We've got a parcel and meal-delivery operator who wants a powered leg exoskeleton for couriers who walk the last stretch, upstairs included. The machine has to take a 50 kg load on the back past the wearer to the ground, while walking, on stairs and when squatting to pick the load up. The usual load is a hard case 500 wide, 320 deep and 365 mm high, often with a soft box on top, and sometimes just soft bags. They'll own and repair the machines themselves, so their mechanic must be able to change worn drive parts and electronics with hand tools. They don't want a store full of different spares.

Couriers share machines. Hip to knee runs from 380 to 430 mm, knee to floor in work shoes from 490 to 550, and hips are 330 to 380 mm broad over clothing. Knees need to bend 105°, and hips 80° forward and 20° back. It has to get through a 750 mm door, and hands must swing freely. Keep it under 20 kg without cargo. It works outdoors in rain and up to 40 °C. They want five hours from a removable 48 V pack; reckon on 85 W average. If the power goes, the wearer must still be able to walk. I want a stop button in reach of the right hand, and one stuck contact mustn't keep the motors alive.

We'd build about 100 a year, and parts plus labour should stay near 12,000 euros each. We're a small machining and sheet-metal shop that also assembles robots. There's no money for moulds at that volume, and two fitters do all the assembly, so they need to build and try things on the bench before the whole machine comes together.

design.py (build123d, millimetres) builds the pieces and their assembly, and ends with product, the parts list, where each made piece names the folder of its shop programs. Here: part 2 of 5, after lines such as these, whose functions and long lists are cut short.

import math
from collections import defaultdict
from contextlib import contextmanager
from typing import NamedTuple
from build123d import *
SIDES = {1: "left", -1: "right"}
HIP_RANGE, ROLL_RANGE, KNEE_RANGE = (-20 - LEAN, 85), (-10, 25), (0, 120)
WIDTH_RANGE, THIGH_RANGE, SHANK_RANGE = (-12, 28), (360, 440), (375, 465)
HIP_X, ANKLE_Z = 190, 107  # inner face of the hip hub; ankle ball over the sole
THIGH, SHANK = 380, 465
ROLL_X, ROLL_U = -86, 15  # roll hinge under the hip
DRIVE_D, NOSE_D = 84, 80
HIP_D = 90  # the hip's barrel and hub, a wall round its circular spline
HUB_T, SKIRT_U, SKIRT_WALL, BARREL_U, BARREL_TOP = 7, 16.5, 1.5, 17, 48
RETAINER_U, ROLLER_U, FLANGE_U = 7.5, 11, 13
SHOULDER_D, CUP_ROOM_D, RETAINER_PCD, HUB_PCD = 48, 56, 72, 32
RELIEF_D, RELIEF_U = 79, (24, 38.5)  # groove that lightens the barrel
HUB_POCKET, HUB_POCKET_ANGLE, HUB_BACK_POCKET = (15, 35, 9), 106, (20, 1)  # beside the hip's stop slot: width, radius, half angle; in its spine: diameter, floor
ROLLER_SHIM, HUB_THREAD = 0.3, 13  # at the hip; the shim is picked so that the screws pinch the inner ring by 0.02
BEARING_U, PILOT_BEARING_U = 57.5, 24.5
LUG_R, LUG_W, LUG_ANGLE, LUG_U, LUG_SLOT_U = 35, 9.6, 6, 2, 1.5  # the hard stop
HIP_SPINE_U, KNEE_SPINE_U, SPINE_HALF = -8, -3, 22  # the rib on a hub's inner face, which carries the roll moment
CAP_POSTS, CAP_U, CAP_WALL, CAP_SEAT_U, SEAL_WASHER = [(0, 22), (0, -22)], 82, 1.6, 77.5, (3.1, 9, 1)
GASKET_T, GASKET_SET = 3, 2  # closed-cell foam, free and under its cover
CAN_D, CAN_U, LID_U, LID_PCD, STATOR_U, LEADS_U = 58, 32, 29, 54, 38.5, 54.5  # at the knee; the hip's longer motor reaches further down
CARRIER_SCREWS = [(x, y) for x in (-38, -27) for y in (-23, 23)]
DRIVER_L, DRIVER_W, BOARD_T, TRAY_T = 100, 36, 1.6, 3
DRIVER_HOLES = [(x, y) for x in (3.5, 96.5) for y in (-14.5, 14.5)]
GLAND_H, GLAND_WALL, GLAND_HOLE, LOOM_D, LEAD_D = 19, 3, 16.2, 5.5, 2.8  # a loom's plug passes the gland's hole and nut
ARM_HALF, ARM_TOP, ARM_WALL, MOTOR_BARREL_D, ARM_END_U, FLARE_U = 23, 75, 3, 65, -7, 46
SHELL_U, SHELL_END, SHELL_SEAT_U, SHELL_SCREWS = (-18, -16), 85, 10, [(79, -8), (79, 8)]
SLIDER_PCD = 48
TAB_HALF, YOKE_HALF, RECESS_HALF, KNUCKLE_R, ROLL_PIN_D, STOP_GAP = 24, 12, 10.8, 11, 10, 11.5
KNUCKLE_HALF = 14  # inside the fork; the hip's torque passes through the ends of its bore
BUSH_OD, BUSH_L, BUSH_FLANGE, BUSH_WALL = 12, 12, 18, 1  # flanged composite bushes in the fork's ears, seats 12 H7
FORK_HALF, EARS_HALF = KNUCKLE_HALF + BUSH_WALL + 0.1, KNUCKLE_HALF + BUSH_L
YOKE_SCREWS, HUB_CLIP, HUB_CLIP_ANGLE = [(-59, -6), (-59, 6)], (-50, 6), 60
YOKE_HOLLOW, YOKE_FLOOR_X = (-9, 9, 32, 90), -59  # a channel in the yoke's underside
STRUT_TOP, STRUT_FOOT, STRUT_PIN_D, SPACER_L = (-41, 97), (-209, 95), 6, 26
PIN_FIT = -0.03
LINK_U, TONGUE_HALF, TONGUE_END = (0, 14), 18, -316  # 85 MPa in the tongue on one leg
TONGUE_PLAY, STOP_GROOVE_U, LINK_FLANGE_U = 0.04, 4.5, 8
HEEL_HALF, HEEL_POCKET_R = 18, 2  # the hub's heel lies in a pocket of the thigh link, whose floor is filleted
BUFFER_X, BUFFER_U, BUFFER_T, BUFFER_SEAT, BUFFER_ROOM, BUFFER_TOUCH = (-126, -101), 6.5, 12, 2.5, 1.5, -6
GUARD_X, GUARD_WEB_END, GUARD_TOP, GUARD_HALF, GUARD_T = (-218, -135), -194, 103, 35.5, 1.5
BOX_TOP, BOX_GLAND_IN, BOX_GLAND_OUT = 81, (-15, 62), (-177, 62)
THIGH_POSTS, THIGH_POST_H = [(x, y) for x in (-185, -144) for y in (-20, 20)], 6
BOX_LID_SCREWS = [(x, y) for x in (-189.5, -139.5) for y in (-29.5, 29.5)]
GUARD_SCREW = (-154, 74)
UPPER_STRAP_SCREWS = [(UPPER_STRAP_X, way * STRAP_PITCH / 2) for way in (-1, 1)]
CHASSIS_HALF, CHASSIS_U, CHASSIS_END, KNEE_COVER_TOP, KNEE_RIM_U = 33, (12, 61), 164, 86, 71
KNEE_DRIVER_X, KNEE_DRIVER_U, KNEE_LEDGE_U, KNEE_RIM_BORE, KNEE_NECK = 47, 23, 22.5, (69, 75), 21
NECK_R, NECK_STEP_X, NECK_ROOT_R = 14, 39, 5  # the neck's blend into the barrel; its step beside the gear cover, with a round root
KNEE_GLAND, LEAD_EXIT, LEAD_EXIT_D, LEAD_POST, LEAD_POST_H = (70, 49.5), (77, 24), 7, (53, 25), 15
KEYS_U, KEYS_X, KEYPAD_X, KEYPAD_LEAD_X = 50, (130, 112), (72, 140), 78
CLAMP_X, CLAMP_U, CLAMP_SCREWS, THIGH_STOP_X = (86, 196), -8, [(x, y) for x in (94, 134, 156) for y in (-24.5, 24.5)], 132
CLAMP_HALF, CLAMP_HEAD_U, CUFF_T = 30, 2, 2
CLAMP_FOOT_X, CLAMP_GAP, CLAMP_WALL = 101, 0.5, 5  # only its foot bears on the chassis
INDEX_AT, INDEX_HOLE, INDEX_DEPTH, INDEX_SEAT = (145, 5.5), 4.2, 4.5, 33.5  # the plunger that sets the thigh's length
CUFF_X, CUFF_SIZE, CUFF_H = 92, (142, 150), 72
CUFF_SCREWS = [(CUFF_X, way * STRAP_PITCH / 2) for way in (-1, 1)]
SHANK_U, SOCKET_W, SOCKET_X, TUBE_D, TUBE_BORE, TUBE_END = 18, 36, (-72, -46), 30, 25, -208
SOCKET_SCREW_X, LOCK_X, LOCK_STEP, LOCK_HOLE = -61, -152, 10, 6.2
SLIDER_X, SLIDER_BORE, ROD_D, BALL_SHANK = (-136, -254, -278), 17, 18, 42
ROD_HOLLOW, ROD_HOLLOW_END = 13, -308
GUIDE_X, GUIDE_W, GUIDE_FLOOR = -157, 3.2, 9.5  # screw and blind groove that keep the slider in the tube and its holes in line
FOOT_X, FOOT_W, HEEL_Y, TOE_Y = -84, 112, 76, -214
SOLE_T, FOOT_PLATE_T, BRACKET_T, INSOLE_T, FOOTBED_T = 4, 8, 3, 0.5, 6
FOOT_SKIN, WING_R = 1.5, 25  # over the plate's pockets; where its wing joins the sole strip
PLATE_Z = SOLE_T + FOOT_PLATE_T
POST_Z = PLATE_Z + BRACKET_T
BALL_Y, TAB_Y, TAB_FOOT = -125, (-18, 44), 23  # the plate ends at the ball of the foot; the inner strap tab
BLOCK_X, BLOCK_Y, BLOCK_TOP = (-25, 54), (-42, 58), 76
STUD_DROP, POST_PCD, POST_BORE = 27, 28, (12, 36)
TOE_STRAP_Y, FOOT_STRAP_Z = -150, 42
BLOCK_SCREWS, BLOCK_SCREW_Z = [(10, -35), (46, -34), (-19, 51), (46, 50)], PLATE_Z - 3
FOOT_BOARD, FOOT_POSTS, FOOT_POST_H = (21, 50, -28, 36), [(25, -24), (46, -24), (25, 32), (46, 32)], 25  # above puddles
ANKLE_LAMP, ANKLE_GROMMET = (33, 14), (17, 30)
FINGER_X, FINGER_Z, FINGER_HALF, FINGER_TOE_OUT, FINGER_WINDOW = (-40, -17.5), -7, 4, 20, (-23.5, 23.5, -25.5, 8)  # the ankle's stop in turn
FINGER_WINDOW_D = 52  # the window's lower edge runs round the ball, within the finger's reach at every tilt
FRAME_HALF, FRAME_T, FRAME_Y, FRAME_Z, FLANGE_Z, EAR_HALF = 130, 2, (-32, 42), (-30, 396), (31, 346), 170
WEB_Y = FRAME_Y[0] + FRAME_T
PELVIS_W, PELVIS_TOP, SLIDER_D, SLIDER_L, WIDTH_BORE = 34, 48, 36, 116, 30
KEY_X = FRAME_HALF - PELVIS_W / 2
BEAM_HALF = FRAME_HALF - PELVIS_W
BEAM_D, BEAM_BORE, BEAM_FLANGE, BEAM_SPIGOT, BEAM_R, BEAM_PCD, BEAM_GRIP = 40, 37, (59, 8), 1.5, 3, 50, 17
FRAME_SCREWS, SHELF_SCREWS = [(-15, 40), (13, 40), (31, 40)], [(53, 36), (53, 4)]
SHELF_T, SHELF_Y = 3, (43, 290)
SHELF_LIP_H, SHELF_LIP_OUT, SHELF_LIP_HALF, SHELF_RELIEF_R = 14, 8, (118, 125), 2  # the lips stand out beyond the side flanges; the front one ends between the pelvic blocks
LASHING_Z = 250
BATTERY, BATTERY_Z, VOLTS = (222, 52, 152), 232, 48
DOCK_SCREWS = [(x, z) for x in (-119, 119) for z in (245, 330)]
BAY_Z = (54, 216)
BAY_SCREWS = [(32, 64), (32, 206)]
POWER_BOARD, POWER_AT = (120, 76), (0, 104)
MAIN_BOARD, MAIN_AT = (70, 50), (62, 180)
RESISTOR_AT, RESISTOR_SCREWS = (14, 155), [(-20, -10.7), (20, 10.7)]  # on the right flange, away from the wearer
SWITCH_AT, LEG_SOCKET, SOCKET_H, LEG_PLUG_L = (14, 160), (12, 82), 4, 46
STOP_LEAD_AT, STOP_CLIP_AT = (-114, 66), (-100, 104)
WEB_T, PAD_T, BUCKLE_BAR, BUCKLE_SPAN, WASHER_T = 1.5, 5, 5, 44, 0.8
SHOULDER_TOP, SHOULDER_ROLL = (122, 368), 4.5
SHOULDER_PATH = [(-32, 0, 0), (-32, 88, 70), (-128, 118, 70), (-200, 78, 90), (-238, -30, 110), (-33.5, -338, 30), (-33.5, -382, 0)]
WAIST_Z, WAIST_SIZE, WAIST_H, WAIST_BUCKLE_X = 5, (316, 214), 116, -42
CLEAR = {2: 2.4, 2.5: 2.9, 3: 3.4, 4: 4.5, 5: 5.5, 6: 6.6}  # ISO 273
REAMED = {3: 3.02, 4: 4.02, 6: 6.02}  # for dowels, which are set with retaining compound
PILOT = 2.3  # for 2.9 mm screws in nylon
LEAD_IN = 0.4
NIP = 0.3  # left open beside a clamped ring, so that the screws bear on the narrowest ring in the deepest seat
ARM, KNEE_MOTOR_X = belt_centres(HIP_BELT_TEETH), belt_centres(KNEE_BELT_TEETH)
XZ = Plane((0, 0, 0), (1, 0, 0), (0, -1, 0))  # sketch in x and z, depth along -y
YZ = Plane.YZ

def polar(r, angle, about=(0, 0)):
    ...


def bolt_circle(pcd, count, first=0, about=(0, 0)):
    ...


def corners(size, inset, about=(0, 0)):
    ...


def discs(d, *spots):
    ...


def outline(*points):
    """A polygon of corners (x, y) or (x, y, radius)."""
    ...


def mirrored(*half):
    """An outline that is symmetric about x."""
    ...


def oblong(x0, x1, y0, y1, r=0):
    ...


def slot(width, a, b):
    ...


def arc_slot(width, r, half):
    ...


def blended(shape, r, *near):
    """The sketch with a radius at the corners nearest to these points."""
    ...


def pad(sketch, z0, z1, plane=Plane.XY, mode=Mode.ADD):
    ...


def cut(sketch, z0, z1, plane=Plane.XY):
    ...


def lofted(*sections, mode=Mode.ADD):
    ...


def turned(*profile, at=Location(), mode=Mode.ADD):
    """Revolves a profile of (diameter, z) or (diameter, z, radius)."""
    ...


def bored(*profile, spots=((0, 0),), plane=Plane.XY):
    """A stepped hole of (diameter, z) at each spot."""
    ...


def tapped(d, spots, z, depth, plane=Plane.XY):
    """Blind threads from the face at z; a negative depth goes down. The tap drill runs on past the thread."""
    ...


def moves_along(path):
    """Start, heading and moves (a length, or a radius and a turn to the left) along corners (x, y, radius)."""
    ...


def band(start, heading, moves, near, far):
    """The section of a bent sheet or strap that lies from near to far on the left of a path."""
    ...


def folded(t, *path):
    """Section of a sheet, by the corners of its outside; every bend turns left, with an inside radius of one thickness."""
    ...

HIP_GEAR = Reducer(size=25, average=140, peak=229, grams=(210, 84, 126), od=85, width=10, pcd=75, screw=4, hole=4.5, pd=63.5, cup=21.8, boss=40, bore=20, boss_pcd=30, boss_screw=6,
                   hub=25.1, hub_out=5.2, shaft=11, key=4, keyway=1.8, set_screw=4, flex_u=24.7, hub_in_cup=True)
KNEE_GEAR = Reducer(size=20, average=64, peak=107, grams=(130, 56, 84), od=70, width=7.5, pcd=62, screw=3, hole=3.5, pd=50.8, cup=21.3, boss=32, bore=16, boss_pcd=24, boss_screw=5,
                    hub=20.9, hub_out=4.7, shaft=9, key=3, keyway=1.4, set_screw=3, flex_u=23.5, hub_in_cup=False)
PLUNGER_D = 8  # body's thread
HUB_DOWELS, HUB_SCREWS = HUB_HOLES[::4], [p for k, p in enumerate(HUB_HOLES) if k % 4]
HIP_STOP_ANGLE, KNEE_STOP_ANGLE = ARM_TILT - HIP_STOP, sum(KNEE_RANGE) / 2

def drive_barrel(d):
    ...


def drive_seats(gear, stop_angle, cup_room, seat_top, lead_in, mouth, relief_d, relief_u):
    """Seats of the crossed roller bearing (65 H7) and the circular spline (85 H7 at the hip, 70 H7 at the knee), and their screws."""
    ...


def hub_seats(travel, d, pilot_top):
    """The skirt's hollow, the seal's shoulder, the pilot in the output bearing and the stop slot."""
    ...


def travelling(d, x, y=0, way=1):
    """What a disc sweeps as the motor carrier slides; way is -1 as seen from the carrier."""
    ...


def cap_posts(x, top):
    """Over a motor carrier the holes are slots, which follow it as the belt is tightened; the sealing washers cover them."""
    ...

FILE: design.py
def make_width_slider():
    """Z is 0 on the flange's face; the keyway faces +X and ends the travel both ways."""
    key = KEY_X - HIP_X - ARM_END_U
    with BuildPart() as slider:
        turned((0, 1.8), (19.2, 1.8), (19.96, 1.4), (19.96, 0), (60, 0), (60, -5), (58, -6), (SLIDER_D - 0.04, -6), (SLIDER_D - 0.04, 1 - SLIDER_L), (SLIDER_D - 2, -SLIDER_L),
               (WIDTH_BORE, -SLIDER_L), (WIDTH_BORE, -3), (0, -3))
        cut(discs(CLEAR[5], *bolt_circle(SLIDER_PCD, 6)), -6, 0)
        cut(slot(6.05, (0, key - WIDTH_RANGE[1]), (0, key - WIDTH_RANGE[0])), 10, SLIDER_D, YZ)
    return slider.part


# ================================================================ hip hub, yoke and thigh
SHOULDER_X = ROLL_X + STOP_GAP
YOKE_STEP_X = SHOULDER_X + 7


def rolled(x, u, roll):
    """A point of the thigh link, in the hub's frame."""
    return polar(math.hypot(x - ROLL_X, u - ROLL_U), math.degrees(math.atan2(u - ROLL_U, x - ROLL_X)) - roll, (ROLL_X, ROLL_U))


def make_hip_hub():
    """The hip's output. Its spine runs on past the hinge as a heel, on which the roll buffer lands; its two shoulders end the roll."""
    tip, root = rolled(BUFFER_X[0], BUFFER_U, BUFFER_TOUCH), rolled(BUFFER_X[1] + 1, BUFFER_U, BUFFER_TOUCH)
    with BuildPart() as hub:
        pad(blended(discs(HIP_D) + oblong(SHOULDER_X, 0, -TAB_HALF, TAB_HALF), 12, (-38, TAB_HALF), (-38, -TAB_HALF)), 0, SKIRT_U)
        pad(discs(2 * SPINE_HALF) + mirrored((0, SPINE_HALF), (-45, SPINE_HALF, 20), (-65, HEEL_HALF, 20), (ROLL_X, HEEL_HALF)), HIP_SPINE_U, 0)
        pad(oblong(SHOULDER_X, YOKE_STEP_X, -TAB_HALF, TAB_HALF), SKIRT_U, ROLL_U + KNUCKLE_R)
        pad(discs(2 * KNUCKLE_R, (ROLL_X, ROLL_U)) + oblong(ROLL_X, SHOULDER_X, 0, ROLL_U + KNUCKLE_R), -KNUCKLE_HALF, KNUCKLE_HALF, XZ)
        pad(outline(tip, (tip[0], HIP_SPINE_U, 6), (SHOULDER_X + 1, HIP_SPINE_U), (SHOULDER_X + 1, 5), (SHOULDER_X, 5), (SHOULDER_X, 0, 4.2), (ROLL_X - 3, 0, 12), root), -HEEL_HALF, HEEL_HALF, XZ)
        pad(outline(tip, (tip[0], 0), (ROLL_X, 0), (ROLL_X, ROLL_U), rolled(ROLL_X - KNUCKLE_R, ROLL_U, BUFFER_TOUCH), (*rolled(ROLL_X - KNUCKLE_R, BUFFER_U, BUFFER_TOUCH), 4.2)), -KNUCKLE_HALF, KNUCKLE_HALF, XZ)
        hub_seats(HIP_RANGE, HIP_D, FLANGE_U)
        tapped(HIP_GEAR.boss_screw, HIP_GEAR.boss_screws, FLANGE_U, -HUB_THREAD)
        cut(discs(HUB_BACK_POCKET[0]), HIP_SPINE_U, HUB_BACK_POCKET[1])
        cut(oblong(0, HIP_D, -HIP_D, HIP_D), HIP_SPINE_U, HIP_SPINE_U / 2)
        for way in (-1, 1):
            cut(Rot(0, 0, way * HUB_POCKET_ANGLE) * arc_slot(*HUB_POCKET), LUG_SLOT_U, HUB_T)
        bored((ROLL_PIN_D + 2 * LEAD_IN, -KNUCKLE_HALF), (ROLL_PIN_D, LEAD_IN - KNUCKLE_HALF), (ROLL_PIN_D, KNUCKLE_HALF - LEAD_IN), (ROLL_PIN_D + 2 * LEAD_IN, KNUCKLE_HALF),
              spots=[(ROLL_X, ROLL_U)], plane=XZ)
        cut(oblong(-71, -46, -12, 12, 6.5), HIP_SPINE_U, 8.5)
        cut(discs(CLEAR[4], *YOKE_SCREWS), 0, SKIRT_U)
        for way in (-1, 1):
            tapped(3, [HUB_CLIP], way * TAB_HALF, -way * 7.5, XZ)
    return hub.part


def buffer_outline(grow=0):
    return oblong(BUFFER_X[0] - grow, BUFFER_X[1] + grow, -HEEL_HALF - grow, HEEL_HALF + grow, 4.2 + grow)


def make_roll_buffer():
    """Polyurethane, 92 Shore A, in a seat of the thigh link. The standing leg's 125 N m squeeze it 8%, and the hard stop comes at 16%"""
    with BuildPart() as buffer:
        pad(buffer_outline(), BUFFER_U, BUFFER_U + BUFFER_T)
    return buffer.part


def make_hip_shell(side):
    """The black cup between hip drive and wearer. It stands still on the arm, and the loom crosses the joint under it."""
    def plan(inset):
        return discs(DRIVE_D - 2 * inset) + oblong(0, SHELL_END - inset, inset - ARM_HALF, ARM_HALF - inset)

    def profile(inset):
        return outline((-DRIVE_D, SHELL_U[0] + inset), (SHELL_END - inset, SHELL_U[0] + inset, 20 - inset), (SHELL_END - inset, BARREL_U), (-DRIVE_D, BARREL_U))

    wall = SHELL_U[1] - SHELL_U[0]
    with BuildPart() as hollow:
        pad(plan(wall), SHELL_U[1], BARREL_U)
        pad(profile(wall), -DRIVE_D, DRIVE_D, XZ, Mode.INTERSECT)
        cut(discs(9, *SHELL_SCREWS), SHELL_U[1], BARREL_U)
    with BuildPart() as shell:
        pad(plan(0), SHELL_U[0], BARREL_U)
        pad(profile(0), -DRIVE_D, DRIVE_D, XZ, Mode.INTERSECT)
        add(hollow.part, mode=Mode.SUBTRACT)
        cut(discs(HIP_D + 2), -0.8, BARREL_U)
        cut(outline((0, 0), (37, 0), (37, -side * 50), (-50, -side * 50), (-50, side * 50)), SHELL_U[1], -0.8)  # open behind, where the loom leaves
        cut(oblong(-50, -4, -50, 50), HIP_SPINE_U - 1, 0)  # the hub's spine swings through here
        bored((6.2, SHELL_U[0]), (6.2, SHELL_SEAT_U), (CLEAR[3], SHELL_SEAT_U), (CLEAR[3], BARREL_U), spots=SHELL_SCREWS)
    return shell.part


def make_hip_pad():
    with BuildPart() as cushion:
        pad(discs(NOSE_D), SHELL_U[0] - 3, SHELL_U[0])
    return cushion.part


def make_yoke():
    """The crescent under the hip, which carries the roll strut's upper eye."""
    step_u = ROLL_U + KNUCKLE_R + 0.2
    with BuildPart() as yoke:
        pad(outline((-47, SKIRT_U), (-47, 21), (-55, 29, 10), (-56, 67, 12), (-43, 85, 12), (-32, 91, 5), (-32, 104, 5), (-47, 107, 6), (-79, 73, 10), (-75, step_u + 4, 3),
                    (YOKE_STEP_X + 0.2, step_u + 1, 4), (YOKE_STEP_X + 0.2, SKIRT_U)), -YOKE_HALF, YOKE_HALF, XZ)
        recess = outline((-58, 30, 3.2), (-59.2, 68, 15), (-45, 87.3, 15), (-35, 92.8, 3.2), (-35, 101.6, 3.2), (-46, 103.7, 3.2), (-75.8, 72, 7), (-72.2, 33, 3.2))
        for way in (-1, 1):
            cut(recess, way * RECESS_HALF, way * YOKE_HALF, XZ)
        cut(oblong(-90, -20, -7.8, 7.8), 83, 110)
        cut(oblong(*YOKE_HOLLOW, 6.5), -90, YOKE_FLOOR_X, YZ)
        cut(discs(STRUT_PIN_D, STRUT_TOP), -YOKE_HALF, YOKE_HALF, XZ)
        tapped(4, YOKE_SCREWS, SKIRT_U, 10)
    return yoke.part


INDEX_HOLES = [(INDEX_AT[0] - length, INDEX_AT[1]) for length in range(THIGH_RANGE[0], THIGH_RANGE[1] + 1, LOCK_STEP)]
HEEL_POCKET_U = BUFFER_U + BUFFER_T - BUFFER_SEAT


def heel_pocket():
    return oblong(BUFFER_X[0] - 2.5, ROLL_X - BUSH_FLANGE / 2, -HEEL_HALF - BUFFER_ROOM, HEEL_HALF + BUFFER_ROOM, 4.2)


def make_thigh_link():
    """Forked at the roll hinge, with a stop face for each end of the roll and a hood over buffer and heel; its tongue slides in the knee unit.
    The hip's torque passes through the bushes in its ears, whose flanges face the knuckle."""
    def stop_face(roll, *along):
        return [polar(e, roll + 90, polar(STOP_GAP, roll, (ROLL_X, ROLL_U))) for e in along]

    inward, outward = stop_face(ROLL_RANGE[0], -8, -3), stop_face(ROLL_RANGE[1], 3, 6)
    low, top, tongue, seat, room = LINK_U[0], ROLL_U + KNUCKLE_R, TONGUE_HALF - 0.03, BUFFER_U + BUFFER_T, HEEL_HALF + BUFFER_ROOM
    with BuildPart() as pocket:
        pad(heel_pocket(), low, HEEL_POCKET_U)
        fillet(pocket.edges().group_by(Axis.Z)[-1], HEEL_POCKET_R)
    with BuildPart() as link:
        pad(mirrored((-100, EARS_HALF), (-104, EARS_HALF, 20), (GUARD_X[1] - 1, CHASSIS_HALF, 12), (GUARD_WEB_END + 3, CHASSIS_HALF, 4), (GUARD_WEB_END + 3, tongue, 4.5), (TONGUE_END, tongue, 4)), *LINK_U)
        cut(oblong(-200, -126, -40, 40) - mirrored((-126, CHASSIS_HALF + 2), (-157, tongue, 12), (-201, tongue)), low, LINK_FLANGE_U)  # the clamp's mouth slides under this flange
        pad(outline((-138, low), (ROLL_X - 9, low), (ROLL_X + 8, ROLL_U - KNUCKLE_R), *inward, *outward, (ROLL_X + 6, top), (-99, top, 8), (-124, seat + 5, 8), (-133, LINK_U[1], 4.5), (-138, LINK_U[1])),
            -EARS_HALF, EARS_HALF, XZ)
        cut(oblong(ROLL_X - 13, -60, -FORK_HALF, FORK_HALF, 4.2), low, top)
        add(pocket.part, mode=Mode.SUBTRACT)
        cut(oblong(BUFFER_X[1], -60, -room, room), low, ROLL_U - KNUCKLE_R + 0.5)
        cut(buffer_outline(0.1), low, seat)
        for way in (-1, 1):
            bored((BUSH_OD + 2 * BUSH_WALL, way * FORK_HALF), (BUSH_OD, way * (FORK_HALF + BUSH_WALL)), (BUSH_OD, way * EARS_HALF), spots=[(ROLL_X, ROLL_U)], plane=XZ)
        cut(slot(6.1, (THIGH_STOP_X - THIGH_RANGE[1], 0), (THIGH_STOP_X - THIGH_RANGE[0], 0)), low, STOP_GROOVE_U)  # in the face that the load compresses
        cut(discs(3, *THIGH_POSTS[:2]) + discs(5, *UPPER_STRAP_SCREWS), *LINK_U)
        tapped(3, THIGH_POSTS[2:], LINK_U[1], -7)
        for way in (-1, 1):
            floor = TONGUE_HALF - INDEX_DEPTH
            bored((INDEX_HOLE, way * TONGUE_HALF), (INDEX_HOLE, way * floor), (0, way * (floor - INDEX_HOLE / 2 * math.tan(math.radians(20)))), spots=INDEX_HOLES, plane=XZ)
    return link.part


def make_pin(d, grip, groove, clip_t, fit=PIN_FIT):
    """A headed pin for an E-clip (DIN 6799); Z is 0 under the head."""
    end = -grip - clip_t - 2
    with BuildPart() as pin:
        turned((0, 1.5), (d + 3, 1.5), (d + 4, 1), (d + 4, 0), (d + fit, 0), (d + fit, -grip), (groove, -grip), (groove, -grip - clip_t - 0.05), (d + fit, -grip - clip_t - 0.05),
               (d + fit, end + 0.5), (d - 1, end), (0, end))
    return pin.part


def make_strut_axle():
    half = GUARD_HALF - GUARD_T
    with BuildPart() as axle:
        turned((0, -half), (STRUT_PIN_D - 0.6, -half), (STRUT_PIN_D, 0.3 - half), (STRUT_PIN_D, half - 0.3), (STRUT_PIN_D - 0.6, half), (0, half))
        for way in (-1, 1):
            tapped(3, [(0, 0)], way * half, -way * 8)
    return axle.part


def make_thigh_guard(side, rear):
    """The grey plates before and behind the thigh box; their outer corners carry the strut's axle."""
    way = -side if rear else side
    with BuildPart() as guard:
        pad(folded(GUARD_T, *[(way * 0.5, LINK_U[1]), (way * GUARD_HALF, LINK_U[1]), (way * GUARD_HALF, GUARD_TOP)][::way]), *GUARD_X, YZ)
        pad(outline((GUARD_X[1], 0), (GUARD_X[1], GUARD_TOP - 7, 3), (GUARD_X[1] - 9, GUARD_TOP, 3), (GUARD_X[0], GUARD_TOP, 5), (GUARD_X[0], LINK_U[1] + 5, 2), (GUARD_WEB_END, LINK_U[1] + 5, 1), (GUARD_WEB_END, 0)),
            -GUARD_HALF, GUARD_HALF, XZ, Mode.INTERSECT)
        cut(discs(CLEAR[3], *THIGH_POSTS), 0, 20)
        cut(discs(CLEAR[3], STRUT_FOOT, GUARD_SCREW), -GUARD_HALF, GUARD_HALF, XZ)
        cut(discs(26, BOX_GLAND_OUT), 0, side * GUARD_HALF, XZ)
    return guard.part


def box_outline(inset=0):
    half = GUARD_HALF - GUARD_T - inset
    return oblong(GUARD_WEB_END + inset, GUARD_X[1] - inset, -half, half, 4 - inset)


def make_thigh_box(side):
    floor, half = LINK_U[1] + GUARD_T, GUARD_HALF - GUARD_T
    with BuildPart() as box:
        pad(box_outline(), floor, BOX_TOP)
        chamfer(box.edges().group_by(Axis.Z)[0], 1.5)
        cut(box_outline(GLAND_WALL), floor, BOX_TOP)
        pad(discs(7, *BOX_LID_SCREWS), BOX_TOP - 9.5, BOX_TOP)
        cut(discs(PILOT, *BOX_LID_SCREWS), BOX_TOP - 9.5, BOX_TOP)
        for way in (-1, 1):
            pad(discs(7, GUARD_SCREW), way * (half - 8), way * (half - 1), XZ)
        cut(discs(PILOT, GUARD_SCREW), -half, half, XZ)
        cut(discs(GLAND_HOLE, BOX_GLAND_OUT), 0, side * half, XZ)
        cut(discs(GLAND_HOLE, (side * BOX_GLAND_IN[0], BOX_GLAND_IN[1])), GUARD_X[1] - GLAND_WALL, GUARD_X[1], YZ)
    return box.part


def make_thigh_lid():
    with BuildPart() as lid:
        pad(box_outline(0.2) - discs(3.2, *BOX_LID_SCREWS), 0, GUARD_T)
    return lid.part


THIGH_BOARD = (-189.5, -139.5, -25, 25)


def make_thigh_board():
    with BuildPart() as board:
        pad(oblong(*THIGH_BOARD, 3) - discs(3.2, *THIGH_POSTS), 0, BOARD_T)
    return board.part


# ================================================================ knee unit
KNEE_COVER_X = 56


def chassis_outline():
    return mirrored((20, 6), (53, CHASSIS_HALF, 8), (CHASSIS_END, CHASSIS_HALF, 8))


def chassis_mouth():
    inner = CHASSIS_HALF - GLAND_WALL
    return mirrored((46, 22, 6.5), (56, inner, 6.5), (CHASSIS_END - 3, inner, 6.5))


def make_knee_chassis(side):
    """The dark housing of the lower thigh: knee motor and driver above the knee drive."""
    low, top = CHASSIS_U
    inner, floor = CHASSIS_HALF - GLAND_WALL, KNEE_DRIVER_U - TRAY_T
    body = blended(discs(DRIVE_D) + chassis_outline(), NECK_R, (37, 20), (37, -20))
    with BuildPart() as chassis:
        drive_barrel(DRIVE_D)
        pad(body, BARREL_U, top)
        pad(body & oblong(47, 200, -50, 50), low, BARREL_U)
        cut(outline((-DRIVE_D, BARREL_TOP), (NECK_STEP_X, BARREL_TOP, NECK_ROOT_R), (NECK_STEP_X, top), (-DRIVE_D, top)), -DRIVE_D, DRIVE_D, XZ)
        drive_seats(KNEE_GEAR, side * KNEE_STOP_ANGLE, CUP_ROOM_D, BARREL_TOP, LEAD_IN, DRIVE_D + 0.6, RELIEF_D, RELIEF_U)
        cut(chassis_mouth(), BEARING_U, top)
        cut(mirrored((46, 22, 6.5), (56, inner, 6.5), (87.5, inner, 6.5), (87.5, 19.5, 2), (110, 19.5, 1), (114, inner, 6.5), (CHASSIS_END - 3, inner, 6.5)) + travelling(CAN_D + 1, KNEE_MOTOR_X), KNEE_LEDGE_U, top)
        cut(oblong(46, KNEE_DRIVER_X + DRIVER_L + 2, -19.5, 19.5, 6.5), floor, top)
        cut(oblong(KNEE_DRIVER_X + 7, KNEE_DRIVER_X + 48.5, -15, 15, 6.5), LINK_U[1] + 3, floor)
        cut(oblong(43, 200, -TONGUE_HALF, TONGUE_HALF), low, LINK_U[1])
        cut(discs(2.5, *[(KNEE_DRIVER_X + x, y) for x, y in DRIVER_HOLES]), LINK_U[1], floor)
        tapped(3, [(KNEE_MOTOR_X + x, y) for x, y in CARRIER_SCREWS], BEARING_U, -7.5)
        tapped(4, CLAMP_SCREWS, low, 7.5)
        tapped(3, [(LEAD_POST[0], side * LEAD_POST[1])], low, 7.5)
        cut(discs(LEAD_EXIT_D, (LEAD_EXIT[0], side * LEAD_EXIT[1])), low, KNEE_LEDGE_U)
        cut(discs(GLAND_HOLE, KNEE_GLAND), 0, side * CHASSIS_HALF, XZ)
        cut(discs(5, (KEYPAD_LEAD_X, KEYS_U)), 0, -side * CHASSIS_HALF, XZ)
    return chassis.part


def knee_seal_outline():
    return discs(KNEE_RIM_BORE[1] - 0.6) + oblong(0, KNEE_COVER_X, 0.3 - KNEE_NECK, KNEE_NECK - 0.3) + chassis_outline()


def make_knee_gasket():
    """Stuck on the chassis's rim and the gear cover's ledge; under the belt it bridges the gap between the two"""
    with BuildPart() as gasket:
        pad(knee_seal_outline() - discs(KNEE_RIM_BORE[0] - 2) - chassis_mouth(), CHASSIS_U[1], CHASSIS_U[1] + GASKET_T)
    return gasket.part

def make_knee_cover():
    """One hood over motor, belt and knee pulley, with one unbroken rim on the gasket."""
    def ring(x0, inset):
        return mirrored((x0 + inset, CHASSIS_HALF - inset, 2), (CHASSIS_END - inset, CHASSIS_HALF - inset, 8 - inset / 2))

    def neck(inset):
        return outline((0, low), (70, low), (70, CAP_U - 3 - inset), (KNEE_COVER_X, CAP_U - 3 - inset), (42, CAP_U - 0.4 - inset), (0, CAP_U - 0.4 - inset))

    low, skirt, half = CHASSIS_U[1] + GASKET_SET, KNEE_RIM_BORE[1] - 0.6, KNEE_NECK - 0.3
    with BuildPart() as cover:
        pad(knee_seal_outline(), low, low + 3)
        lofted((low + 3, ring(KNEE_COVER_X, 0)), (KNEE_COVER_TOP - 3, ring(KNEE_COVER_X + 6, 0)), (KNEE_COVER_TOP, ring(KNEE_COVER_X + 8, 3)))
        turned((0, low), (skirt, low), (skirt, KNEE_RIM_U + 0.3), (77, KNEE_RIM_U + 0.3), (74, CAP_U - 4), (66, CAP_U), (0, CAP_U))
        pad(neck(0), -half, half, XZ)
        lofted((low, ring(KNEE_COVER_X, 2)), (KNEE_COVER_TOP - 4, ring(KNEE_COVER_X + 6, 2)), (KNEE_COVER_TOP - 2, ring(KNEE_COVER_X + 8, 4)), mode=Mode.SUBTRACT)
        bored((skirt - 4, low), (skirt - 4, CAP_U - 5), (64, CAP_U - CAP_WALL))
        cut(neck(CAP_WALL), 2 - half, half - 2, XZ)
        cap_posts(0, CAP_U)
        cap_posts(KNEE_MOTOR_X, KNEE_COVER_TOP)
        for way in (-1, 1):  # tabs that locate it between the chassis's walls
            pad(oblong(149, 154, way * (CHASSIS_HALF - 5), way * (CHASSIS_HALF - GLAND_WALL - 0.2)), CHASSIS_U[1] - 2, KNEE_COVER_TOP - 1.5)
    return cover.part


def make_thigh_clamp():
    """Stands on the chassis with its foot only, so that the four upper screws squeeze the thigh link's tongue; 72 mm of the tongue are held at the longest setting.
    It carries the cuff and, on its rear side, the index plunger."""
    thin, top = TONGUE_HALF + CLAMP_WALL, CHASSIS_U[0]
    with BuildPart() as clamp:
        pad(mirrored((CLAMP_X[0], CLAMP_HALF, 4), (99, CLAMP_HALF, 4), (106, thin, 6.5), (121, thin, 6.5), (134, INDEX_SEAT, 6.5), (156, INDEX_SEAT, 6.5), (169, thin, 6.5), (CLAMP_X[1], thin, 3)), CLAMP_U, top)
        cut(oblong(CLAMP_FOOT_X, 200, -40, 40), top - CLAMP_GAP, top)
        cut(oblong(CHASSIS_END - 1, 200, -40, 40), LINK_FLANGE_U - CLAMP_GAP, top)  # under the link's flange
        cut(oblong(80, 200, -TONGUE_HALF, TONGUE_HALF), LINK_U[0] - TONGUE_PLAY, top)
        cut(oblong(CUFF_X + 7, THIGH_STOP_X - 7, -14, 14, 6.5) + oblong(170, CLAMP_X[1] - 6, -12, 12, 6.5), CLAMP_U, LINK_U[0])
        cut(discs(PLUNGER_D, INDEX_AT), -INDEX_SEAT, INDEX_SEAT, XZ)
        bored((8, CLAMP_U), (8, CLAMP_HEAD_U), (CLEAR[4], CLAMP_HEAD_U), (CLEAR[4], top), spots=CLAMP_SCREWS)
        cut(discs(5, *CUFF_SCREWS) + discs(REAMED[6], (THIGH_STOP_X, 0)), CLAMP_U, LINK_U[0])
    return clamp.part


# ================================================================ shank
def make_knee_hub():
    half = SOCKET_W / 2
    with BuildPart() as hub:
        pad(blended(discs(DRIVE_D) + oblong(SOCKET_X[0], 0, -half, half), 8, (-38, half), (-38, -half)), 0, SKIRT_U)
        pad(outline((-half, SKIRT_U), (half, SKIRT_U), (half, SOCKET_W, 12), (-half, SOCKET_W, 12)), SOCKET_X[0], -DRIVE_D / 2 - 0.6, YZ)
        pad(discs(2 * SPINE_HALF) + mirrored((0, SPINE_HALF), (-32, SPINE_HALF, 8), (-42, half - 2, 8), (-52, half - 2, 6)), KNEE_SPINE_U, 0)
        hub_seats(KNEE_RANGE, DRIVE_D, FLANGE_U - NIP)
        bored((8, KNEE_SPINE_U), (8, 4.5), (CLEAR[4], 4.5), (CLEAR[4], FLANGE_U), spots=HUB_SCREWS)
        cut(discs(REAMED[4], *HUB_DOWELS), KNEE_SPINE_U, FLANGE_U)
        bored((TUBE_D + 0.1 + 2 * LEAD_IN, SOCKET_X[0]), (TUBE_D + 0.1, SOCKET_X[0] + LEAD_IN), (TUBE_D + 0.1, SOCKET_X[1]), spots=[(0, SHANK_U)], plane=YZ)
        cut(discs(3, (SOCKET_SCREW_X, SHANK_U)), -half, half, XZ)
    return hub.part


def make_shank_tube():
    """Z runs up the shank from the knee's axis; +X is outward."""
    with BuildPart() as tube:
        turned((TUBE_BORE, SOCKET_X[1]), (TUBE_D - 1, SOCKET_X[1]), (TUBE_D, SOCKET_X[1] - 0.5), (TUBE_D, TUBE_END + 0.5), (TUBE_D - 1, TUBE_END), (TUBE_BORE + 1, TUBE_END), (TUBE_BORE, TUBE_END + 0.5))
        cut(discs(3.2, (0, SOCKET_SCREW_X)), -TUBE_D, TUBE_D, XZ)
        cut(discs(LOCK_HOLE, (0, LOCK_X)), -TUBE_D, TUBE_D, YZ)
        cut(discs(3, (0, GUIDE_X)), 0, TUBE_D, XZ)
    return tube.part


LOCK_HOLES = [LOCK_X - k for k in range(0, SHANK_RANGE[1] - SHANK_RANGE[0] + 1, LOCK_STEP)]
ROD_END = BALL_SHANK + BRACKET_T - SHANK


def guide_slot():
    return slot(GUIDE_W, (0, GUIDE_X), (0, GUIDE_X + SHANK_RANGE[0] - SHANK_RANGE[1]))


def make_shank_slider():
    d = TUBE_BORE - 0.25
    with BuildPart() as slider:
        turned((SLIDER_BORE, SLIDER_X[0]), (d - 2, SLIDER_X[0]), (d, SLIDER_X[0] - 1), (d, SLIDER_X[1]), (ROD_D, SLIDER_X[2]), (ROD_D, ROD_END + 0.5), (ROD_D - 1, ROD_END), (0, ROD_END),
               (0, SLIDER_X[1] + 4 - SLIDER_BORE / 2 * math.tan(math.radians(20))), (SLIDER_BORE, SLIDER_X[1] + 4))
        bored((ROD_HOLLOW, SLIDER_X[0]), (ROD_HOLLOW, ROD_HOLLOW_END), (0, ROD_HOLLOW_END - ROD_HOLLOW / 2 * math.tan(math.radians(20))))
        tapped(10, [(0, 0)], ROD_END, 20)
        cut(discs(LOCK_HOLE, *[(0, z) for z in LOCK_HOLES]), -TUBE_D, TUBE_D, YZ)
        cut(guide_slot(), GUIDE_FLOOR, TUBE_D, XZ)
    return slider.part


# ================================================================ foot (the left one; the right is its mirror image)
FOOT_IN, FOOT_OUT = FOOT_X - FOOT_W / 2, FOOT_X + FOOT_W / 2
POST_SCREWS = bolt_circle(POST_PCD, 3)
INSTEP_RIVET, HEEL_RIVET = (-4, FOOT_STRAP_Z), (30, FOOT_STRAP_Z)
BRACKET_RIVETS = [INSTEP_RIVET, HEEL_RIVET]
TAB_SCREWS = [(FOOT_IN + TAB_FOOT - 7, y) for y, z in BRACKET_RIVETS]


def handed(side):
    if side < 0:
        mirror(about=Plane.YZ, mode=Mode.REPLACE)


def foot_outline(grow, wing=True):
    inner, outer = FOOT_IN - grow, FOOT_OUT + grow
    side = [(outer, BLOCK_Y[0] - grow, WING_R - grow), (BLOCK_X[1] + grow, BLOCK_Y[0] - grow, 9), (BLOCK_X[1] + grow, BLOCK_Y[1] + grow, 9), (outer - 4, BLOCK_Y[1] + grow, 5), (outer - 20, HEEL_Y + grow, 20)]
    return outline((inner, HEEL_Y + grow, 24), (inner, TOE_Y - grow, 48), (outer, TOE_Y - grow, 48), *(side if wing else [(outer, HEEL_Y + grow, 34)]))


def make_sole():
    with BuildPart() as sole:
        pad(foot_outline(2) - discs(10, *POST_SCREWS) - discs(7, *BLOCK_SCREWS) - discs(4, *FOOT_POSTS) - discs(5, *TAB_SCREWS), 0, SOLE_T)
    return sole.part


def foot_pockets():
    """They leave the plate solid from the ankle post toward the ball of the foot, and round its threads."""
    pockets = [[(-137, 36), (-97, 36), (-97, 73), (-124, 73), (-137, 60)], [(-94, 36), (-62, 36), (-62, 73), (-94, 73)], [(-59, 36), (-24, 36), (-24, 54), (-34, 55), (-50, 73), (-59, 73)],
               [(-119, -9), (-84, -9), (-84, 33), (-119, 33)], [(-81, -9), (-50, -9), (-19, 33), (-81, 33)], [(-137, 1), (-122, 1), (-122, 25), (-137, 25)],
               [(-136, -12), (-136, -45), (-71, -45), (-52, -12)], [(-136, -48), (-136, -78), (-80, -78), (-72, -48)], [(-136, -81), (-136, -120), (-90, -120), (-81, -81)],
               [(-13, 21), (20, 21), (20, 55), (-13, 55)], [(23, 37), (40, 37), (40, 55), (23, 55)], [(16, -39), (40, -39), (40, -28), (16, -28)]]
    return Sketch() + [outline(*[(x, y, 4.2) for x, y in pocket]) for pocket in pockets]


def make_foot_plate(side):
    """Carries the shoe's heel and the ankle block, and is pocketed from below. At toe-off it rocks on its front edge, and the soft forefoot bends."""
    with BuildPart() as plate:
        pad(blended(foot_outline(0) & oblong(2 * FOOT_IN, -FOOT_IN, BALL_Y, 2 * HEEL_Y), 6, (FOOT_IN, BALL_Y), (FOOT_OUT, BALL_Y)), SOLE_T, PLATE_Z)
        cut(foot_pockets(), SOLE_T, PLATE_Z - FOOT_SKIN)
        cut(discs(CLEAR[4], *POST_SCREWS) + discs(3.2, *BLOCK_SCREWS) + discs(3, *FOOT_POSTS) + discs(4, *TAB_SCREWS) + oblong(21, 50, -19, 27, 4.2), SOLE_T, PLATE_Z)
        cut(discs(6.5, *BLOCK_SCREWS), SOLE_T, BLOCK_SCREW_Z)
        handed(side)
    return plate.part


def make_toe_pad():
    """Fills the forefoot between sole and insole; the toe straps' ends lie in its notches. It is drawn unbent"""
    half = TOE_STRAP[0] / 2 + 0.5
    with BuildPart() as cushion:
        pad(foot_outline(0) & oblong(2 * FOOT_IN, 0, 2 * TOE_Y, BALL_Y - 1), 0, FOOT_PLATE_T)
        for edge in (FOOT_IN, FOOT_OUT):
            cut(oblong(edge - TOE_LAP - 4, edge + TOE_LAP + 4, TOE_STRAP_Y - half, TOE_STRAP_Y + half, 0.5), 0, FOOT_PLATE_T)
    return cushion.part


def make_strap_tab():
    """Takes heel and instep straps on the shoe's inner side."""
    with BuildPart() as tab:
        pad(folded(BRACKET_T, (FOOT_IN, FOOT_STRAP_Z + 11), (FOOT_IN, PLATE_Z), (FOOT_IN + TAB_FOOT, PLATE_Z)), -TAB_Y[1], -TAB_Y[0], XZ)
        fillet(tab.edges().filter_by(Axis.X).group_by(Axis.Z)[-1], 6)
        cut(discs(4.1, *BRACKET_RIVETS), FOOT_IN, 0, YZ)
        cut(discs(CLEAR[4], *TAB_SCREWS), PLATE_Z, POST_Z)
    return tab.part


def bed_outline():
    return foot_outline(-5, wing=False) - oblong(FOOT_IN, FOOT_IN + TAB_FOOT + 1, TAB_Y[0] - 1, TAB_Y[1] + 1, 1)


def make_footbed():
    with BuildPart() as bed:
        pad(bed_outline(), 0, FOOTBED_T)
    return bed.part


def make_strap_bracket(side):
    """The bright upright between block and shoe; the ankle post clamps its foot, and the ankle finger swings in its window."""
    top, front, rear, head = ANKLE_Z + 12, -19, 44, FINGER_WINDOW[0] - 6
    with BuildPart() as bracket:
        pad(folded(BRACKET_T, (FOOT_OUT - BRACKET_T, top), (FOOT_OUT - BRACKET_T, PLATE_Z), (19.5, PLATE_Z)), -rear, -head, XZ)
        pad(outline((front, 0), (rear, 0), (rear, top, 14), (head, top, 12), (head, BLOCK_TOP + 6, 8), (front, BLOCK_TOP - 6, 8)), FOOT_IN, -FOOT_IN, YZ, Mode.INTERSECT)
        cut(discs(CLEAR[4], *POST_SCREWS), 0, 20)
        cut(discs(4.1, *BRACKET_RIVETS) + Pos(0, ANKLE_Z) * (oblong(*FINGER_WINDOW, 7) & discs(FINGER_WINDOW_D)), FOOT_OUT - BRACKET_T, 0, YZ)
        handed(side)
    return bracket.part


def make_ankle_finger():
    """Clamped between the shank's rod and the ball socket, about the ball's centre. It keeps the foot from spinning and winding up its lead"""
    (tip, strip), top, r = FINGER_X, BALL_SHANK + BRACKET_T / 2, 2 * BRACKET_T
    with BuildPart() as finger:
        pad(band(*moves_along([(ROD_D, top, 0), (strip, top, r), (strip, FINGER_Z, r), (tip, FINGER_Z, 0)]), -BRACKET_T / 2, BRACKET_T / 2), -ROD_D, ROD_D, XZ)
        pad(discs(ROD_D) + oblong(tip, 0, -ROD_D / 2, ROD_D / 2) - discs(10.5), 2 * FINGER_Z, 2 * top, mode=Mode.INTERSECT)
        for way in (-1, 1):  # it narrows above the lower bend
            cut(outline((way * ROD_D / 2, 16), (way * FINGER_HALF, 0), (way * FINGER_HALF, 2 * FINGER_Z), (way * ROD_D / 2, 2 * FINGER_Z)), tip, 0, YZ)
        fillet(finger.edges().filter_by(Axis.Z).group_by(Axis.X)[0], 3)
    return finger.part


def make_ankle_post():
    low, top = POST_Z, ANKLE_Z - STUD_DROP
    with BuildPart() as post:
        turned((0, low), (36, low), (37, low + 0.5), (37, low + 7.5), (36, low + 8), (22, low + 8), (20, low + 11), (20, top - 0.5), (19, top), (0, top))
        tapped(10, [(0, 0)], top, -20)
        cut(discs(POST_BORE[0]), low, low + POST_BORE[1])
        cut(discs(4, *POST_SCREWS), low, low + 8)
    return post.part


def make_ankle_cover(side, rear):
    """The black block beside the heel, in two shells that meet on the ankle post and on the lead's grommet. It drains at its foot."""
    def tongue(play):
        return oblong(ANKLE_GROMMET[0] - 3 + play, ANKLE_GROMMET[0] + 3 - play, -1, ANKLE_GROMMET[1])

    with BuildPart() as cover:
        pad(outline((BLOCK_X[0], BLOCK_Y[0], 3), (BLOCK_X[1], BLOCK_Y[0], 9), (BLOCK_X[1], BLOCK_Y[1], 9), (BLOCK_X[0], BLOCK_Y[1], 3)), PLATE_Z, BLOCK_TOP)
        fillet(cover.edges().group_by(Axis.Z)[-1], 2.9)
        cut(outline((BLOCK_X[0] + 2, BLOCK_Y[0] + 2, 1), (BLOCK_X[1] - 2, BLOCK_Y[0] + 2, 7), (BLOCK_X[1] - 2, BLOCK_Y[1] - 2, 7), (BLOCK_X[0] + 2, BLOCK_Y[1] - 2, 1)), PLATE_Z, BLOCK_TOP - 2.5)
        for x, y in BLOCK_SCREWS:
            pad(slot(7.5, (x, y), (x, y + math.copysign(2.6, y))), PLATE_Z, PLATE_Z + 10)
        cut(discs(PILOT, *BLOCK_SCREWS), PLATE_Z, PLATE_Z + 10)
        cut(oblong(BLOCK_X[0] - 1, BLOCK_X[0] + 2.5, -30, 44.5), PLATE_Z, PLATE_Z + 4.5)  # over the bracket's foot and the insole's tail
        cut(discs(20.4) + discs(6, ANKLE_GROMMET) + ankle_lamp(0), BLOCK_TOP - 3, BLOCK_TOP)
        cut(oblong(-60, 60, -60, 0.1) + tongue(-0.05) if rear else oblong(-60, 60, -0.1, 70) - tongue(0.3), 0, BLOCK_TOP)
        handed(side)
    return cover.part


def ankle_lamp(play):
    return slot(7 - play, (ANKLE_LAMP[0], ANKLE_LAMP[1] - 7), (ANKLE_LAMP[0], ANKLE_LAMP[1] + 17))


def make_ankle_window():
    with BuildPart() as window:
        pad(ankle_lamp(0.2), 0, 3)
    return window.part


def make_foot_board():
    with BuildPart() as board:
        pad(oblong(*FOOT_BOARD, 3) - discs(3.2, *FOOT_POSTS), 0, BOARD_T)
    return board.part


# straps over the shoe: width, height of the arch over its rivets, corner radius, lean to the heel
TOE_STRAP, INSTEP_STRAP, HEEL_STRAP = (25, 77, 40, 0), (25, 108, 48, -32), (25, 56, 38, 62)
STRAP_HALF, BUCKLE_RIVET = FOOT_W / 2 - BRACKET_T, -24.5
BUCKLE_WAY = [5, (6, 50), 14]  # of the strap under the cam
TOE_HALF, TOE_LAP, TOE_TURN, TOE_SLOPE, TOE_BUCKLE_R, TOE_TAIL = FOOT_W / 2 + 3, 38, 4, 70, 30, 60
TOE_BUCKLE = (TOE_HALF - 13, TOE_STRAP[1] - TOE_BUCKLE_R * (1 - math.cos(math.radians(TOE_SLOPE))))
TOE_BUCKLE_AT = Pos(*TOE_BUCKLE) * Rot(0, 0, 90 - TOE_SLOPE)


def make_foot_strap(width, height, r):
    """An arch of webbing between two tabs; the rivets lie on the x axis."""
    with BuildPart() as strap:
        pad(band(*moves_along([(STRAP_HALF, -8, 0), (STRAP_HALF, height, r), (-STRAP_HALF, height, r), (-STRAP_HALF, -8, 0)]), 0, WEB_T), -width / 2, width / 2)
        cut(discs(4.1), -FOOT_W, FOOT_W, YZ)
    return strap.part


def make_instep_strap():
    """From the bracket over the shoe and through the cam buckle."""
    width, height, r = INSTEP_STRAP[:3]
    with BuildPart() as strap:
        pad(band((-STRAP_HALF, -8), 90, [height - r + 8, (r, -90), 2 * (STRAP_HALF - r), (r, -90), *BUCKLE_WAY], -WEB_T, 0), -width / 2, width / 2)
        cut(discs(4.1), -FOOT_W, 0, YZ)
    return strap.part


def make_buckle_strap():
    """Carries the cam buckle on the foot plate's inner tab."""
    width, height, r = INSTEP_STRAP[:3]
    rivet = height - r + BUCKLE_RIVET
    with BuildPart() as strap:
        pad(oblong(-8, rivet + 8, -width / 2, width / 2) - discs(4.1, (0, 0), (rivet, 0)), STRAP_HALF - WEB_T, STRAP_HALF, YZ)
    return strap.part


def round_ends(part, t, r):
    """Rounds the four corners of a pad: the edges through its thickness that bound its two end faces."""
    ends = [f for f in part.faces().filter_by(GeomType.PLANE) if abs(f.normal_at().Z) < 0.01 and any(abs(e.length - t) < 0.01 for e in f.edges()) and f.area < t * 130]
    fillet([e for f in ends for e in f.edges() if abs(e.length - t) < 0.01], r)


def make_instep_pad():
    height, r = INSTEP_STRAP[1:3]
    with BuildPart() as cushion:
        pad(band(*moves_along([(STRAP_HALF, height - r - 18, 0), (STRAP_HALF, height, r), (-STRAP_HALF, height, r), (-STRAP_HALF, height - r - 18, 0)]), WEB_T, WEB_T + PAD_T), -30, 30)
        round_ends(cushion, PAD_T, 17)
    return cushion.part


def make_toe_strap():
    """From the sole's outer edge over the shoe and through a cam buckle; its free end stands out."""
    width, height, r = TOE_STRAP[:3]
    top = TOE_BUCKLE[0] - TOE_BUCKLE_R * math.sin(math.radians(TOE_SLOPE)) + TOE_HALF - r
    moves = [TOE_LAP, (TOE_TURN, -90), height - r - TOE_TURN, (r, -90), top, (TOE_BUCKLE_R, -TOE_SLOPE), *BUCKLE_WAY[:2], TOE_TAIL]
    with BuildPart() as strap:
        pad(band((TOE_LAP + TOE_TURN - TOE_HALF, 0), 180, moves, -WEB_T, 0), -width / 2, width / 2)
    return strap.part


def make_toe_buckle_strap():
    """Carries the toe strap's buckle on the sole's inner edge."""
    knee = TOE_BUCKLE[1] - (TOE_HALF - TOE_BUCKLE[0]) * math.tan(math.radians(TOE_SLOPE))
    path = [(*polar(-BUCKLE_RIVET - 8, -TOE_SLOPE, TOE_BUCKLE), 0), (TOE_HALF, knee, 20), (TOE_HALF, 0, TOE_TURN), (TOE_HALF - TOE_TURN - TOE_LAP, 0, 0)]
    with BuildPart() as strap:
        pad(band(*moves_along(path), -WEB_T, 0), -TOE_STRAP[0] / 2, TOE_STRAP[0] / 2)
        cut(discs(4.1, (BUCKLE_RIVET, 0)), -2 * WEB_T, WEB_T, Plane(TOE_BUCKLE_AT * Location(YZ)))
    return strap.part


# ================================================================ back frame
def shoulder_plane(side):
    """A shoulder strap's frame: x to the rear, y up."""
    return Pos(side * SHOULDER_TOP[0], 0, SHOULDER_TOP[1]) * Rot(0, -side * SHOULDER_ROLL, 0) * Location(YZ)


SHOULDER_RIVETS = [9, 20, SHOULDER_PATH[-1][1] + 9, SHOULDER_PATH[-1][1] + 22]
STRAP_HOLES = [(p.X, p.Z) for side in SIDES for h in SHOULDER_RIVETS for p in [(shoulder_plane(side) * Pos(0, h)).position]]
WAIST_RIVETS = [-40, 0, 40]
POWER_POSTS, MAIN_POSTS = corners(POWER_BOARD, 4.5) + [(0, -33.5), (22, 33.5)], corners(MAIN_BOARD, 4.5)
BAY_POSTS = [(at[0] - x, at[1] + y) for at, posts in ((POWER_AT, POWER_POSTS), (MAIN_AT, MAIN_POSTS)) for x, y in posts] + [STOP_CLIP_AT]
RESISTOR_SEAT = Location(Plane((-FRAME_HALF, *RESISTOR_AT), (0, 0, 1), (1, 0, 0)))


def make_back_frame():
    half = FRAME_HALF + FRAME_T
    with BuildPart() as frame:
        pad(folded(FRAME_T, (-half, FRAME_Y[1]), (-half, FRAME_Y[0]), (half, FRAME_Y[0]), (half, FRAME_Y[1])), FLANGE_Z[0], FRAME_Z[1])
        pad(outline((FRAME_Y[0], FLANGE_Z[0]), (FRAME_Y[1], FLANGE_Z[0], 5), (FRAME_Y[1], FLANGE_Z[1], 20), (FRAME_Y[0] + 22, FRAME_Z[1], 10), (FRAME_Y[0], FRAME_Z[1])), -half, half, YZ, Mode.INTERSECT)
        pad(oblong(-EAR_HALF, EAR_HALF, FRAME_Z[0], FLANGE_Z[0] - 3, 10), -WEB_Y, -FRAME_Y[0], XZ)  # ears for the shoulder straps
        pad(oblong(5 - FRAME_HALF, FRAME_HALF - 5, *FRAME_Z), -WEB_Y, -FRAME_Y[0], XZ)
        holes = discs(4.1, *STRAP_HOLES, *[(x, WAIST_Z) for x in WAIST_RIVETS]) + discs(4.2, *BAY_POSTS) + discs(3.2, *DOCK_SCREWS) + discs(6, STOP_LEAD_AT)
        cut(holes + oblong(-74, 74, 238, 335, 20) + oblong(-95, 95, 362, 430, 20), 0, 40, XZ)
        cut(discs(CLEAR[5], *FRAME_SCREWS) + discs(3.2, *BAY_SCREWS) + discs(GLAND_HOLE, LEG_SOCKET), -half, half, YZ)
        cut(discs(16.2, SWITCH_AT), 0, half, YZ)
        cut(discs(3.2, *[(p.Y, p.Z) for spot in RESISTOR_SCREWS for p in [(RESISTOR_SEAT * Pos(*spot)).position]]), -half, 0, YZ)
        cut(slot(6, (WEB_Y + 8, BAY_Z[1] + 4.5), (WEB_Y + 22, BAY_Z[1] + 4.5)), -half, half, YZ)  # rain runs off the bay's roof here
        cut(slot(5, (33, LASHING_Z - 21), (33, LASHING_Z + 21)) + oblong(-16, 22, 232, 330, 12), -half, half, YZ)
    return frame.part


def make_shelf():
    """Its front and rear edges are folded down, and carry a soft or narrow load across to the side flanges."""
    half, top = FRAME_HALF + SHELF_T, PELVIS_TOP + 2 * SHELF_T  # the bend clears the pelvic blocks' edges
    front, rear, flange_end, flat = SHELF_Y[0] - SHELF_LIP_OUT, SHELF_Y[1], SHELF_Y[1] - SHELF_LIP_OUT, half - 2 * SHELF_T
    with BuildPart() as shelf:
        pad(folded(SHELF_T, (half, -8), (half, top), (-half, top), (-half, -8)), -SHELF_Y[1], -SHELF_Y[0], XZ)
        pad(outline((SHELF_Y[0], 60), (SHELF_Y[0], -8, 5), (SHELF_Y[0] + 30, -8, 20), (flange_end, top - 18, 5), (flange_end, 60)), -half, half, YZ, Mode.INTERSECT)
        pad(folded(SHELF_T, (rear, top - SHELF_LIP_H), (rear, top), (front, top), (front, top - SHELF_LIP_H)), -flat, flat, YZ)
        for way in (-1, 1):
            cut(oblong(way * SHELF_LIP_HALF[0], way * half, front - SHELF_LIP_OUT, SHELF_Y[0], SHELF_RELIEF_R), top - SHELF_LIP_H, top)
            cut(oblong(way * SHELF_LIP_HALF[1], way * half, flange_end, rear + SHELF_LIP_OUT, SHELF_RELIEF_R), top - SHELF_LIP_H, top)
        cut(discs(CLEAR[6], *SHELF_SCREWS), -half, half, YZ)
        cut(discs(42, *[(x, y) for x in (-84, -28, 28, 84) for y in range(88, 260, 55)]), top - SHELF_T, top)
        for y in (150, 215):  # for straps across the load, which keep it from sliding sideways
            cut(slot(4, (y, top - 13), (y + 38, top - 13)), -half, half, YZ)
    return shelf.part


PELVIS_CLAMP_Z = -25
BEAM_SCREWS = bolt_circle(BEAM_PCD, 8, 22.5)[:4]  # above the axis, so that the eye's jaws stay free


def make_pelvic_block(side, slit=True):
    """A slit eye that clamps the width slider; frame, beam and shelf bolt to it. x is rearward, y up, and Z is 0 on the outer face."""
    w = -side * PELVIS_W
    eye = outline((WEB_Y, -WEB_Y, 22), (WEB_Y, -12, 6), (-15, -19, 6.5), (-15, -32, 2), (15, -32, 2), (15, -19, 6.5), (24, -12, 6), (-WEB_Y, 2, 12), (-WEB_Y, -WEB_Y, 22))
    with BuildPart() as block:
        pad(eye, 0, w)
        pad(blended(eye + outline((-22, 10), (-22, PELVIS_TOP - 1, 6), (30, PELVIS_TOP - 1, 8), (38, PELVIS_TOP, 8), (62, PELVIS_TOP, 3), (62, -5, 6), (20, -5)), 3.2, (27, -5), (-22, 25)), 0, -side * 10)
        if slit:
            cut(oblong(-1, 1, -40, 0), 0, w)
        bored((SLIDER_D + 2 * LEAD_IN, 0), (SLIDER_D, -side * LEAD_IN), (SLIDER_D, w))
        cut(discs(BEAM_D + 0.2), w + side * (BEAM_SPIGOT + 0.5), w)
        cut(oblong(33, 46, 2, 31, 6.2), 0, w)
        cut(discs(5, *FRAME_SCREWS) + discs(6, *SHELF_SCREWS), 0, -side * 10)
        bored((9.5, 0), (9.5, w + side * BEAM_GRIP), (CLEAR[5], w + side * BEAM_GRIP), (CLEAR[5], w), spots=BEAM_SCREWS)
        cut(discs(6, (PELVIS_CLAMP_Z, w / 2)) + discs(REAMED[6], (0, w / 2)), -40, 0, YZ)
        cut(discs(CLEAR[6], (PELVIS_CLAMP_Z, w / 2)), 0, 16, YZ)
    return block.part


def make_pelvic_beam():
    """A flanged tube between the pelvic blocks, round the sliders' ends."""
    (flange, t), end = BEAM_FLANGE, BEAM_HALF + BEAM_SPIGOT
    half = [(BEAM_BORE, end), (BEAM_D - 2 * LEAD_IN, end), (BEAM_D, end - LEAD_IN), (BEAM_D, BEAM_HALF), (flange, BEAM_HALF), (flange, BEAM_HALF - t), (BEAM_D, BEAM_HALF - t, BEAM_R)]
    with BuildPart() as beam:
        turned(*half, *[(d, -z, *r) for d, z, *r in half[::-1]])
        for way in (-1, 1):
            cut(discs(5, *BEAM_SCREWS), way * BEAM_HALF, way * (BEAM_HALF - t - BEAM_R))
    return beam.part


def make_electronics_cover():
    """Closes the frame's channel over the boards."""
    half, back, floor, roof = FRAME_HALF - 0.2, FRAME_Y[1] - 1 - CAP_WALL, BAY_Z[0] + CAP_WALL, BAY_Z[1] - CAP_WALL
    with BuildPart() as cover:
        pad(outline((WEB_Y, BAY_Z[0]), (FRAME_Y[1] - 1, BAY_Z[0], 5), (FRAME_Y[1] - 1, BAY_Z[1], 5), (WEB_Y, BAY_Z[1])), -half, half, YZ)
        chamfer(cover.edges().filter_by(Axis.Z).group_by(Axis.Y)[0], 2)
        cut(outline((WEB_Y, floor), (back, floor, 3), (back, roof, 3), (WEB_Y, roof)), -half, half, YZ)
        for way in (-1, 1):
            for y, z in BAY_SCREWS:
                pad(slot(8, (y, z), (y + 4, z)), way * (half - 10), way * FRAME_HALF, YZ)
        cut(discs(PILOT, *BAY_SCREWS), -FRAME_HALF, FRAME_HALF, YZ)
        cut(oblong(-16.2, 16.2, WEB_Y, BATTERY_Y + 10.2), BAY_Z[1] - 2, BAY_Z[1])  # round the dock's plug holder
        cut(Sketch() + [slot(3, (x, -18), (x, 2)) for x in range(-76, 80, 8)], BAY_Z[0], BAY_Z[0] + 2)  # air, drainage and the buzzer's sound pass only through the floor
    return cover.part


def make_roof_seal():
    """Closed-cell foam on the electronics cover, pressed against the frame and the dock's plug holder."""
    squeeze = 0.4
    with BuildPart() as seal:
        pad(oblong(-FRAME_HALF - squeeze, FRAME_HALF + squeeze, WEB_Y - squeeze, FRAME_Y[1] - 6, FRAME_T + squeeze), 0, 2)
        cut(oblong(squeeze - 16, 16 - squeeze, FRAME_Y[0], BATTERY_Y + 10 - squeeze), 0, 2)
    return seal.part


BATTERY_Y, BATTERY_LOCK_Z, BATTERY_RIB_X, GUTTER = WEB_Y + 2.4 + BATTERY[1] / 2, 318, 67, 3


def make_battery_dock():
    w, d = BATTERY[0] / 2 + 0.4, BATTERY[1] / 2 + 0.4
    top = DOCK_SCREWS[1][1] + 10
    with BuildPart() as dock:
        pad(oblong(-w - 2, w + 2, WEB_Y, BATTERY_Y + d + 2, 6), BATTERY_Z - GUTTER - 2, top)
        pad(oblong(-16, 16, WEB_Y, BATTERY_Y + 10), BAY_Z[1] - 3, BATTERY_Z - 3)
        for x, z in DOCK_SCREWS:
            pad(slot(9, (x, z), (x - math.copysign(8, x), z)), -WEB_Y - 10, -WEB_Y, XZ)
        cut(oblong(-w, w, BATTERY_Y - d, BATTERY_Y + d, 4), BATTERY_Z, top)
        chamfer(dock.faces().sort_by(Axis.Z)[-1].inner_wires()[0].edges(), 1)
        rests = oblong(-12, 12, BATTERY_Y - 8, BATTERY_Y + 8, 3) + discs(12, *corners(BATTERY[:2], 12, (0, BATTERY_Y)))
        cut(oblong(-w, w, BATTERY_Y - d, BATTERY_Y + d, 4) - rests, BATTERY_Z - GUTTER, BATTERY_Z)  # the plug stands above a gutter,
        cut(oblong(BATTERY_Y - d + 1, BATTERY_Y - d + 6, BATTERY_Z - GUTTER, BATTERY_Z + 3), -w - 2, w + 2, YZ)  # which drains at its low side
        pad(outline((BATTERY_RIB_X - 2, BATTERY_Z), (BATTERY_RIB_X + 2, BATTERY_Z), (BATTERY_RIB_X + 1, top - 2), (BATTERY_RIB_X - 1, top - 2)), -BATTERY_Y - d, 2.5 - BATTERY_Y - d, XZ)  # the pack goes in one way only
        cut(oblong(-60, 60, BATTERY_Z + 18, top - 20, 15), -60, 60, XZ)
        cut(discs(PILOT, *DOCK_SCREWS), -WEB_Y - 10, -WEB_Y, XZ)
        cut(oblong(-8.1, 8.1, BATTERY_Y - 4.3, BATTERY_Y + 4.3), BAY_Z[1] - 3, BATTERY_Z)  # XT60 plug
        cut(discs(CLEAR[5], (BATTERY_Y, BATTERY_LOCK_Z)), 0, w + 2, YZ)
    return dock.part
